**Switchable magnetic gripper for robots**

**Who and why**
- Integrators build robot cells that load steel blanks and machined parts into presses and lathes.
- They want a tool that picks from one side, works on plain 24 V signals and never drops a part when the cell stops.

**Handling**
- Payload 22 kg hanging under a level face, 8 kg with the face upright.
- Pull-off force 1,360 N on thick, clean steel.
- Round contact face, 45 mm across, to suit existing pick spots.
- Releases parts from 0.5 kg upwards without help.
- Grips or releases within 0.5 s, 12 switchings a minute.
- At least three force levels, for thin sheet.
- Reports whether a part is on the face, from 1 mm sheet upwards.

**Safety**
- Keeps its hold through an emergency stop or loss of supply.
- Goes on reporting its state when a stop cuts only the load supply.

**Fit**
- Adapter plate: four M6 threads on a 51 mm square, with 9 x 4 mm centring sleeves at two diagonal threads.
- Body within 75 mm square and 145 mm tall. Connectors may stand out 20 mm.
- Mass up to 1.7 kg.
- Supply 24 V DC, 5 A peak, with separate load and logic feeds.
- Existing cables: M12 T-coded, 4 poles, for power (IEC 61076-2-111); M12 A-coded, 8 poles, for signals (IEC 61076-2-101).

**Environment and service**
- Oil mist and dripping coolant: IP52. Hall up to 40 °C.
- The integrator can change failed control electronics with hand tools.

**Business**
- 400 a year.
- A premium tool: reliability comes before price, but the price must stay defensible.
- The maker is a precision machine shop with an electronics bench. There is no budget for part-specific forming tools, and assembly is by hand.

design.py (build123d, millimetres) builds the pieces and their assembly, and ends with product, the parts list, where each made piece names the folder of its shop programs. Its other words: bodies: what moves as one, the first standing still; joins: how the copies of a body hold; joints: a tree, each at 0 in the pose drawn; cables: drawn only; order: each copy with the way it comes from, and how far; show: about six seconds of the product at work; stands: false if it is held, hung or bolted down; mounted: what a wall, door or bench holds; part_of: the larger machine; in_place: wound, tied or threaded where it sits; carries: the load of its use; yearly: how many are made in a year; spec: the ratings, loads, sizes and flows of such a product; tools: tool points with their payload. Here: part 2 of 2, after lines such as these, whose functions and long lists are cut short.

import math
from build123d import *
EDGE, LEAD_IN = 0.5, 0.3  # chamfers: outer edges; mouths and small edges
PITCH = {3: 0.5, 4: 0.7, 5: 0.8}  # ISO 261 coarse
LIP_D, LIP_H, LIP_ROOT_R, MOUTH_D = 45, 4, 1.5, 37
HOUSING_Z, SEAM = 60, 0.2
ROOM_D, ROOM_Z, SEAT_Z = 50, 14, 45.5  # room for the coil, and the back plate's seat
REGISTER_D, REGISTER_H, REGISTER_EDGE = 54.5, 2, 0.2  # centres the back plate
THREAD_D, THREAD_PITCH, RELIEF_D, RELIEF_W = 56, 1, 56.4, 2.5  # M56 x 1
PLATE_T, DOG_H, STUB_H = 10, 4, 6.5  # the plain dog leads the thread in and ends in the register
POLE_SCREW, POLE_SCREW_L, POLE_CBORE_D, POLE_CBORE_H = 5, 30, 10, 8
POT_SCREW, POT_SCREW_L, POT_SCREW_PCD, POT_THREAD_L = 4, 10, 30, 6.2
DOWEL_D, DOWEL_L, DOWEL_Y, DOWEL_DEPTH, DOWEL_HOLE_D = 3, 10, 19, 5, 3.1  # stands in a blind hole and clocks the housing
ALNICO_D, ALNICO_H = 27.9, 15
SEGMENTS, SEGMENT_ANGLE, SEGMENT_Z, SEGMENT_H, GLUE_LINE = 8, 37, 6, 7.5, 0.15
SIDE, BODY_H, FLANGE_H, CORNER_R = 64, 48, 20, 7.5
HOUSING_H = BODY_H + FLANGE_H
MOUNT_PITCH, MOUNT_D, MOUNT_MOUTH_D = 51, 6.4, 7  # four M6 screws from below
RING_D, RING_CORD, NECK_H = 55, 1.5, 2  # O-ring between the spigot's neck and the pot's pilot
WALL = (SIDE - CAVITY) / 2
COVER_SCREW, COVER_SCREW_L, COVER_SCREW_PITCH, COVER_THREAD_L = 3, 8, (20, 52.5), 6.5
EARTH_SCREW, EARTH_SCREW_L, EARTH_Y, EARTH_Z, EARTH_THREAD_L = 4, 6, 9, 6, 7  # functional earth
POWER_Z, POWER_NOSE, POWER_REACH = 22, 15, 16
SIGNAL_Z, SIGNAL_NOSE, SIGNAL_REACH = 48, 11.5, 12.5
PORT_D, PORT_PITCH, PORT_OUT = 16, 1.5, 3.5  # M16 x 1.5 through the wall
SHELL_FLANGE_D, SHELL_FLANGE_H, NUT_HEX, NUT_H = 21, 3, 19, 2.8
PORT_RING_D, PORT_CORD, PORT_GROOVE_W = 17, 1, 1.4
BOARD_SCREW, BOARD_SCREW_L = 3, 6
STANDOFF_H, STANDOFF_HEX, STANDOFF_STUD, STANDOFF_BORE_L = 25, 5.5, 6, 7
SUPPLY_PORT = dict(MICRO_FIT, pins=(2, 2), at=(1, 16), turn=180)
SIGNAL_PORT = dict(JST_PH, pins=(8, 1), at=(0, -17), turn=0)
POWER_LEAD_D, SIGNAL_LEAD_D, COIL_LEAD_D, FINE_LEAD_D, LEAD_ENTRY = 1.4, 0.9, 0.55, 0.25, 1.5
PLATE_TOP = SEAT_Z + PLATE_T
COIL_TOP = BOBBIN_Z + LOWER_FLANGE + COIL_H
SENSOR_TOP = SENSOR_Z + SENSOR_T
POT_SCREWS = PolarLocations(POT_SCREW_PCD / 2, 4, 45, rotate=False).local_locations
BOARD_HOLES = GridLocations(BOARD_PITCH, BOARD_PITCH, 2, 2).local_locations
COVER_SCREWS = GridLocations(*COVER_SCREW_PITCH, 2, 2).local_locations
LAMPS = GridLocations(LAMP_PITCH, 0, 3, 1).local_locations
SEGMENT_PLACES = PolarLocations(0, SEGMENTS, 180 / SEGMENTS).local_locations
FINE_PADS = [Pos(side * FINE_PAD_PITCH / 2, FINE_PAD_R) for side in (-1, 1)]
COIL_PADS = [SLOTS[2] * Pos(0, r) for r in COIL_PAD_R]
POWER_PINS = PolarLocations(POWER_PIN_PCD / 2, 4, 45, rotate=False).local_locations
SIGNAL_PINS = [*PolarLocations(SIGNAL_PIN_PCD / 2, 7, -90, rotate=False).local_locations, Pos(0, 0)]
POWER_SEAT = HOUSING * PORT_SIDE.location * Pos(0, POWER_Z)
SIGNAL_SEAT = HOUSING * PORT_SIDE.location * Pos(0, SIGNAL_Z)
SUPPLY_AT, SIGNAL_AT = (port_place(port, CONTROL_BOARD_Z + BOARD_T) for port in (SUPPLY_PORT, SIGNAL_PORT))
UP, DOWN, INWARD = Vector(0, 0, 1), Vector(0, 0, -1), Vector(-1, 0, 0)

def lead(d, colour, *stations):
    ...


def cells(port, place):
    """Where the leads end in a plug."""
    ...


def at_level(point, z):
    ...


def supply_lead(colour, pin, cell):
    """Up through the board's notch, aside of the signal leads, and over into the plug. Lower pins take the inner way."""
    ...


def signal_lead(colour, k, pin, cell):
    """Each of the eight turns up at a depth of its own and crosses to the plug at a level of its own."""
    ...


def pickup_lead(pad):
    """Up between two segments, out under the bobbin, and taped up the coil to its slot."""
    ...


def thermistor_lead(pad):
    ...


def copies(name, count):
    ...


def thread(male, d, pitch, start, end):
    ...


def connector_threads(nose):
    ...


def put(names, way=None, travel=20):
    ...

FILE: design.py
def put_port(name, contacts, number):
    """A connector with its leads and plug on is lowered into the empty cavity and pushed out through the wall; only its nut turns."""
    unit = [f"{name} connector-1", f"{name} insert-1", *copies(f"{name} contact", len(contacts))]
    return [{"group": f"{name.lower()} port", "steps": [put(unit), put(f"Connector seal-{number}", -INWARD, 30)]},
            {"put": [f"@{name.lower()} port"], "path": [list(INWARD * (WALL + POWER_REACH + EDGE)), list(UP * HOUSING_H)]},
            put(f"Connector nut-{number}", -INWARD)]


supply_pins = sorted((POWER_SEAT * pin for pin in POWER_PINS), key=lambda pin: (round(pin.position.Y, 3), pin.position.Z))
supply_cells = sorted(cells(SUPPLY_PORT, SUPPLY_AT), key=lambda at: (round(at.Y, 3), -at.X))
signal_pins = sorted((SIGNAL_SEAT * pin for pin in SIGNAL_PINS), key=lambda pin: (-round(pin.position.Z, 3), pin.position.Y))
signal_cells = sorted(cells(SIGNAL_PORT, SIGNAL_AT), key=lambda at: -at.X)

POWER_M12 = "M12 panel plug, T-coded, 4 poles, 63 V 12 A, M16 x 1.5 rear mounting with a flat, with leads"
SIGNAL_M12 = "M12 panel plug, A-coded, 8 poles, 30 V 2 A, M16 x 1.5 rear mounting with a flat, with leads"

product = {
    "name": "Electro-permanent magnetic gripper, 45 mm pole",
    "yearly": 400,
    "pieces": {
        "Housing": {"folder": "housing", "material": "aluminium 6061-T6", "finish": "anodised aluminium"},
        "Cover": {"folder": "cover", "material": "aluminium 5052-H32", "finish": "anodised aluminium"},
        "Cover gasket": {"folder": "cover_gasket", "material": "rubber NBR", "finish": "black rubber"},
        "Magnet pot": {"folder": "magnet_pot", "material": "mild steel S235", "finish": "satin chrome",
                       "threads": [thread(False, THREAD_D, THREAD_PITCH, PLATE_TOP, SEAT_Z + REGISTER_H + RELIEF_W)]},
        "Centre pole": {"folder": "centre_pole", "material": "mild steel S235", "finish": "satin steel"},
        "Back plate": {"folder": "back_plate", "material": "mild steel S235", "finish": "satin nickel",
                       "threads": [thread(True, THREAD_D, THREAD_PITCH, DOG_H, PLATE_T)]},
        "Bobbin": {"folder": "bobbin", "material": "PA6-GF30", "finish": "black plastic"},
        "Magnet carrier": {"folder": "magnet_carrier", "material": "PA6-GF30", "finish": "black plastic"},
        "Name label": {"folder": "name_label", "material": "PET", "finish": "#0a3878 plastic"},
        "Lamp panel": {"folder": "lamp_panel", "material": "PET", "finish": "#283134 plastic"},
        "Power board": {"folder": "power_board", "material": "FR4", "finish": "green plastic"},
        "Control board": {"folder": "control_board", "material": "FR4", "finish": "green plastic"},
        "Sensor board": {"folder": "sensor_board", "material": "FR4", "finish": "green plastic"},
        "AlNiCo magnet": {"bought": f"AlNiCo 5 ring magnet {ALNICO_D} x 5.5 x {ALNICO_H}, ground to 0.05", "material": "AlNiCo", "finish": "dark grey steel", "grams": 64},
        "Neodymium segment": {"bought": f"NdFeB N35SH arc magnet 36.7 x 26.8 x {SEGMENT_H}, {SEGMENT_ANGLE} degrees, magnetised radially", "material": "NdFeB", "finish": "nickel", "grams": 2.9},
        "Coil": {"bought": "enamelled copper wire 0.5 mm, grade 1, class 180, 560 turns, 6 ohms", "material": "copper", "finish": "copper", "grams": 121},
        "Pickup coil": {"bought": "enamelled copper wire 0.1 mm, class 180, 100 turns, 22 ohms", "material": "copper", "finish": "copper", "grams": 0.7},
        "Face resin": {"bought": "epoxy potting resin, blue, class F", "material": "epoxy resin", "finish": "#3fb0ec plastic", "grams": 0.9},
        "Potting": {"bought": "epoxy potting resin, class F", "material": "epoxy resin", "finish": "#3fb0ec plastic", "grams": 18},
        "Thermal fuse": {"bought": "radial thermal fuse 130 C, 5 A, 50 V DC", "material": "bakelite", "finish": "white plastic", "grams": 0.4},
        "Thermistor": {"bought": "film NTC thermistor 10k, 125 C", "material": "polyimide", "finish": "amber plastic", "grams": 0.1},
        "Pole screw": {"bought": f"ISO4762 M{POLE_SCREW}x{POLE_SCREW_L}", "material": "stainless steel 316", "finish": "stainless steel"},  # not magnetic
        "Pot screw": {"bought": f"ISO4762 M{POT_SCREW}x{POT_SCREW_L}"},
        "Board screw": {"bought": f"ISO4762 M{BOARD_SCREW}x{BOARD_SCREW_L}"},
        "Cover screw": {"bought": f"ISO10642 M{COVER_SCREW}x{COVER_SCREW_L}", "finish": "stainless steel"},
        "Earth screw": {"bought": f"ISO7045 M{EARTH_SCREW}x{EARTH_SCREW_L}", "finish": "stainless steel"},
        "Earth washer": {"bought": "toothed lock washer DIN 6797 A 4.3", "material": "stainless steel 304", "finish": "stainless steel", "grams": 0.1},
        "Dowel": {"bought": f"ISO2338 {DOWEL_D}x{DOWEL_L}"},
        "Pot seal": {"bought": f"ORING {RING_D}x{RING_CORD}", "material": "rubber NBR"},
        "Connector seal": {"bought": f"ORING {PORT_RING_D}x{PORT_CORD}", "material": "rubber NBR"},
        "Connector nut": {"bought": f"flat hexagon nut M16 x 1.5, {NUT_HEX} across flats", "material": "brass", "finish": "satin chrome", "grams": 3,
                          "threads": [thread(False, PORT_D, PORT_PITCH, NUT_H, 0)]},
        "Standoff": {"bought": f"hexagon spacer M3 x {STANDOFF_H}, male and female", "material": "brass", "finish": "brass", "grams": 5.4,
                     "threads": [thread(True, BOARD_SCREW, PITCH[BOARD_SCREW], 0, -STANDOFF_STUD),
                                 thread(False, BOARD_SCREW, PITCH[BOARD_SCREW], STANDOFF_H, STANDOFF_H - STANDOFF_BORE_L)]},
        "Light pipe": {"bought": "headed light pipe 2.5 x 9.5, diffused", "material": "PC", "finish": "#dedede plastic", "grams": 0.1},
        "Power connector": {"bought": POWER_M12, "material": "brass", "finish": "satin chrome", "grams": 22, "threads": connector_threads(POWER_NOSE)},
        "Power insert": {"bought": POWER_M12, "material": "PA6", "finish": "black plastic", "grams": 2},
        "Power contact": {"bought": POWER_M12, "material": "brass", "finish": "gold", "grams": 0.3},
        "Signal connector": {"bought": SIGNAL_M12, "material": "brass", "finish": "satin chrome", "grams": 21, "threads": connector_threads(SIGNAL_NOSE)},
        "Signal insert": {"bought": SIGNAL_M12, "material": "PA6", "finish": "black plastic", "grams": 2},
        "Signal contact": {"bought": SIGNAL_M12, "material": "brass", "finish": "gold", "grams": 0.1},
        "Supply socket": {"bought": "Micro-Fit 3.0 header 43045-0412, 4 poles, 5 A", "material": "PA6", "finish": "black plastic", "grams": 0.9},
        "Supply plug": {"bought": "Micro-Fit 3.0 receptacle 43025-0400, 4 poles, 5 A", "material": "PA6", "finish": "dark grey plastic", "grams": 0.9},
        "Coil header": {"bought": "board stacking pin header 2 x 5, 2 mm pitch, 2 A", "material": "brass", "finish": "gold", "grams": 0.8},
        "Coil socket": {"bought": "socket strip 2 x 5, 2 mm pitch, 2 A", "material": "PA6", "finish": "black plastic", "grams": 0.3},
        "Signal socket": {"bought": "JST PH header B8B-PH-K, 8 poles, 2 A", "material": "PA6", "finish": "ivory plastic", "grams": 0.4},
        "Signal plug": {"bought": "JST PH housing PHR-8, 8 poles, 2 A", "material": "PA6", "finish": "white plastic", "grams": 0.4},
        "Stacking header": {"bought": "board stacking pin header 2 x 10, 2 mm pitch, 2 A", "material": "brass", "finish": "gold", "grams": 1.6},
        "Stacking socket": {"bought": "socket strip 2 x 10, 2 mm pitch, 2 A", "material": "PA6", "finish": "black plastic", "grams": 0.7},
    },
    "bodies": {"gripper": ["Housing-1"]},
    # The pot's thread, the connectors' nuts and all screws but the earth screw take thread lock as well
    "joins": [
        ["Coil-1", "Bobbin-1", "linked"],
        ["Pickup coil-1", "Magnet carrier-1", "linked"],
        *[[part, "Coil-1", "glue"] for part in ("Thermistor-1", "Thermal fuse-1")],
        ["Dowel-1", "Back plate-1", "press"],
        ["Sensor board-1", "Bobbin-1", "glue"],
        ["Magnet carrier-1", "Centre pole-1", "glue"],
        *[[segment_copy, "Centre pole-1", "glue"] for segment_copy in copies("Neodymium segment", SEGMENTS)],
        *[["Face resin-1", other, "glue"] for other in ("Magnet pot-1", "Centre pole-1", "Magnet carrier-1")],
        *[["Potting-1", other, "glue"] for other in ("Magnet pot-1", "Centre pole-1", "Back plate-1", "Bobbin-1", "Coil-1")],
        *[[pipe_copy, "Housing-1", "glue"] for pipe_copy in copies("Light pipe", len(LAMPS))],
        ["Lamp panel-1", "Housing-1", "glue"],  # both films are self-adhesive
        ["Name label-1", "Housing-1", "glue"],
        *[[part, "Sensor board-1", "solder"] for part in ("Coil header-1", "Thermal fuse-1")],  # the fuse in 3 s a leg at most
        *[[part, "Power board-1", "solder"] for part in ("Coil socket-1", "Stacking header-1")],
        *[[part, "Control board-1", "solder"] for part in ("Supply socket-1", "Signal socket-1", "Stacking socket-1")],
        # Each M12 connector is bought as one unit, with insert and contacts held by its maker's barbs
        ["Power insert-1", "Power connector-1", "press"],
        ["Signal insert-1", "Signal connector-1", "press"],
        *[[contact, "Power insert-1", "press"] for contact in copies("Power contact", len(POWER_PINS))],
        *[[contact, "Signal insert-1", "press"] for contact in copies("Signal contact", len(SIGNAL_PINS))],
        ["Supply plug-1", "Supply socket-1", "snap"],
        ["Signal plug-1", "Signal socket-1", "press"],  # the PH plug holds by small bumps and by its contacts
    ],
    "joints": [],
    "tools": [{"on": "Centre pole-1", "at": [0, 0, 0], "payload_kg": 22}],
    # Rails, from the T-coded plug by four 0.5 mm2 leads to the control board, where the two 0 V leads are joined:
    #   load, 24 V 3.9 A on pins 4 and 2: a 5 A fuse, then three poles of the stacking header to the bridge; it feeds nothing else;
    #   logic, 24 V 0.15 A on pins 1 and 3: a resettable fuse and a diode, then the three outputs and both regulators;
    #   5 V 20 mA from the power board's regulator for the lamps, the pulse timer and the shunt amplifier;
    #   5 V 10 mA from the control board's regulator for the microcontroller and the sensors.
    # Coil, 3.9 A for 300 ms in either direction: MOSFET H-bridge on the power board, three poles of the coil header each way.
    #   A timer ends any pulse within a second, whatever the microcontroller does; behind it stands the thermal fuse on the winding.
    # Pickup coil and thermistor: analogue inputs of the control board, by the coil header and the stacking header.
    #   The pickup's voltage is summed at all times, so the flux of a part that is gripped, or lost, is known; the last state is stored.
    # Grip, release and two force bits in; magnet state, part present and fault out; a fused 0 V: eight leads from the A-coded plug.
    # The cell's stop button cuts the load rail: the magnet keeps its state, and the outputs go on reporting it.
    "cables": [
        *[supply_lead(*each) for each in zip(("brown", "black", "white", "blue"), supply_pins, supply_cells)],
        *[signal_lead(colour, k, signal_pins[k], signal_cells[k]) for k, colour in enumerate(("white", "blue", "brown", "pink", "red", "green", "grey", "yellow"))],
        *[lead(COIL_LEAD_D, "amber", (at_level(pad.position, COIL_TOP), UP), (at_level(pad.position, SENSOR_TOP), UP)) for pad in COIL_PADS],
        *[thermistor_lead(pad) for pad in FINE_PADS],
        *[pickup_lead(pad) for pad in FINE_PADS],
    ],
    "order": [
        {"group": "carrier", "steps": [put("Magnet carrier-1"), {"put": ["Pickup coil-1"], "in_place": "wound"}]},
        {"group": "terminals", "steps": [put("Sensor board-1"), put("Coil header-1", UP)]},
        {"group": "winding", "steps": [
            put("Bobbin-1"), {"put": ["Coil-1"], "in_place": "wound"}, put("Thermistor-1", (0, 1, 0)), put("Thermal fuse-1", UP), put("@terminals", UP)]},
        {"group": "plate", "steps": [put("Back plate-1"), put("Dowel-1", UP)]},
        # Each segment is laid onto the pole from the side, between two ribs. All leads are soldered before the plate covers the board.
        {"group": "core", "steps": [
            put("Centre pole-1"), put("@carrier", DOWN),
            *[put(name, place.y_axis.direction) for name, place in zip(copies("Neodymium segment", SEGMENTS), SEGMENT_PLACES)],
            put("@winding", UP), put("AlNiCo magnet-1", UP, 30), put("@plate", UP, 35), put("Pole screw-1", UP, 50)]},
        put("Magnet pot-1"),
        put("@core", UP, 65),  # band and dog lead it in, and a face spanner screws it down to the seat
        {"put": ["Face resin-1"], "in_place": "poured"},
        {"put": ["Potting-1"], "in_place": "poured"},
        # Now the cured unit is switched off and clamped by its collar, and both poles are ground in one pass, flush to 0.005, and oiled.
        {"group": "fitted housing", "steps": [
            put("Housing-1"), *put_port("Power", POWER_PINS, 1), *put_port("Signal", SIGNAL_PINS, 2),
            put(copies("Light pipe", len(LAMPS)), INWARD), put("Pot seal-1", DOWN)]},
        put("@fitted housing", UP),
        put(copies("Pot screw", len(POT_SCREWS)), UP, 80),
        {"group": "power stage", "steps": [put("Power board-1"), put("Stacking header-1", UP), put("Coil socket-1", DOWN)]},
        put("@power stage", UP, 70),
        put(copies("Standoff", len(BOARD_HOLES)), UP, 70),
        {"group": "control stage", "steps": [put("Control board-1"), put(["Supply socket-1", "Signal socket-1"], UP), put("Stacking socket-1", DOWN)]},
        put("@control stage", UP, 45),
        put(copies("Board screw", len(BOARD_HOLES)), UP, 40),
        put(["Supply plug-1", "Signal plug-1"], UP, 35),
        put("Cover gasket-1", UP),
        put("Cover-1", UP),
        put(copies("Cover screw", len(COVER_SCREWS)), UP),
        put("Earth washer-1", -INWARD),
        put("Earth screw-1", -INWARD),
        put("Lamp panel-1", INWARD),
        put("Name label-1", (0, -1, 0)),
    ],
    "show": [{"light": False, "seconds": 1}, {"light": True, "seconds": 2}, {"light": False, "seconds": 1}, {"light": True, "seconds": 2}],
    "stands": False,
    "mounted": ["Housing-1"],
    "part_of": "industrial robot",
    "carries": [{"on": ["Magnet pot-1", "Centre pole-1"], "newtons": 1360}],
    "spec": {
        "grams": 1500, "size": [None, SIDE, HOUSING_Z + HOUSING_H], "volts": 24, "watts": 94, "ip": 52,  # 94 W only during a pulse; holding takes none
        "mates": [["Housing-1", f"holes {MOUNT_PITCH}"], ["Power connector-1", "M12x1"], ["Signal connector-1", "M12x1"]],
        "loads": [{"on": "Centre pole-1", "newtons": 700, "way": [0, 0, -1], "at": [0, 0, 0]},
                  {"on": "Magnet pot-1", "newtons": 660, "way": [0, 0, -1]},
                  {"on": "Magnet pot-1", "newtons": 270, "way": [1, 0, 0], "at": [-LIP_D / 2, 0, 0]}],
    },
}
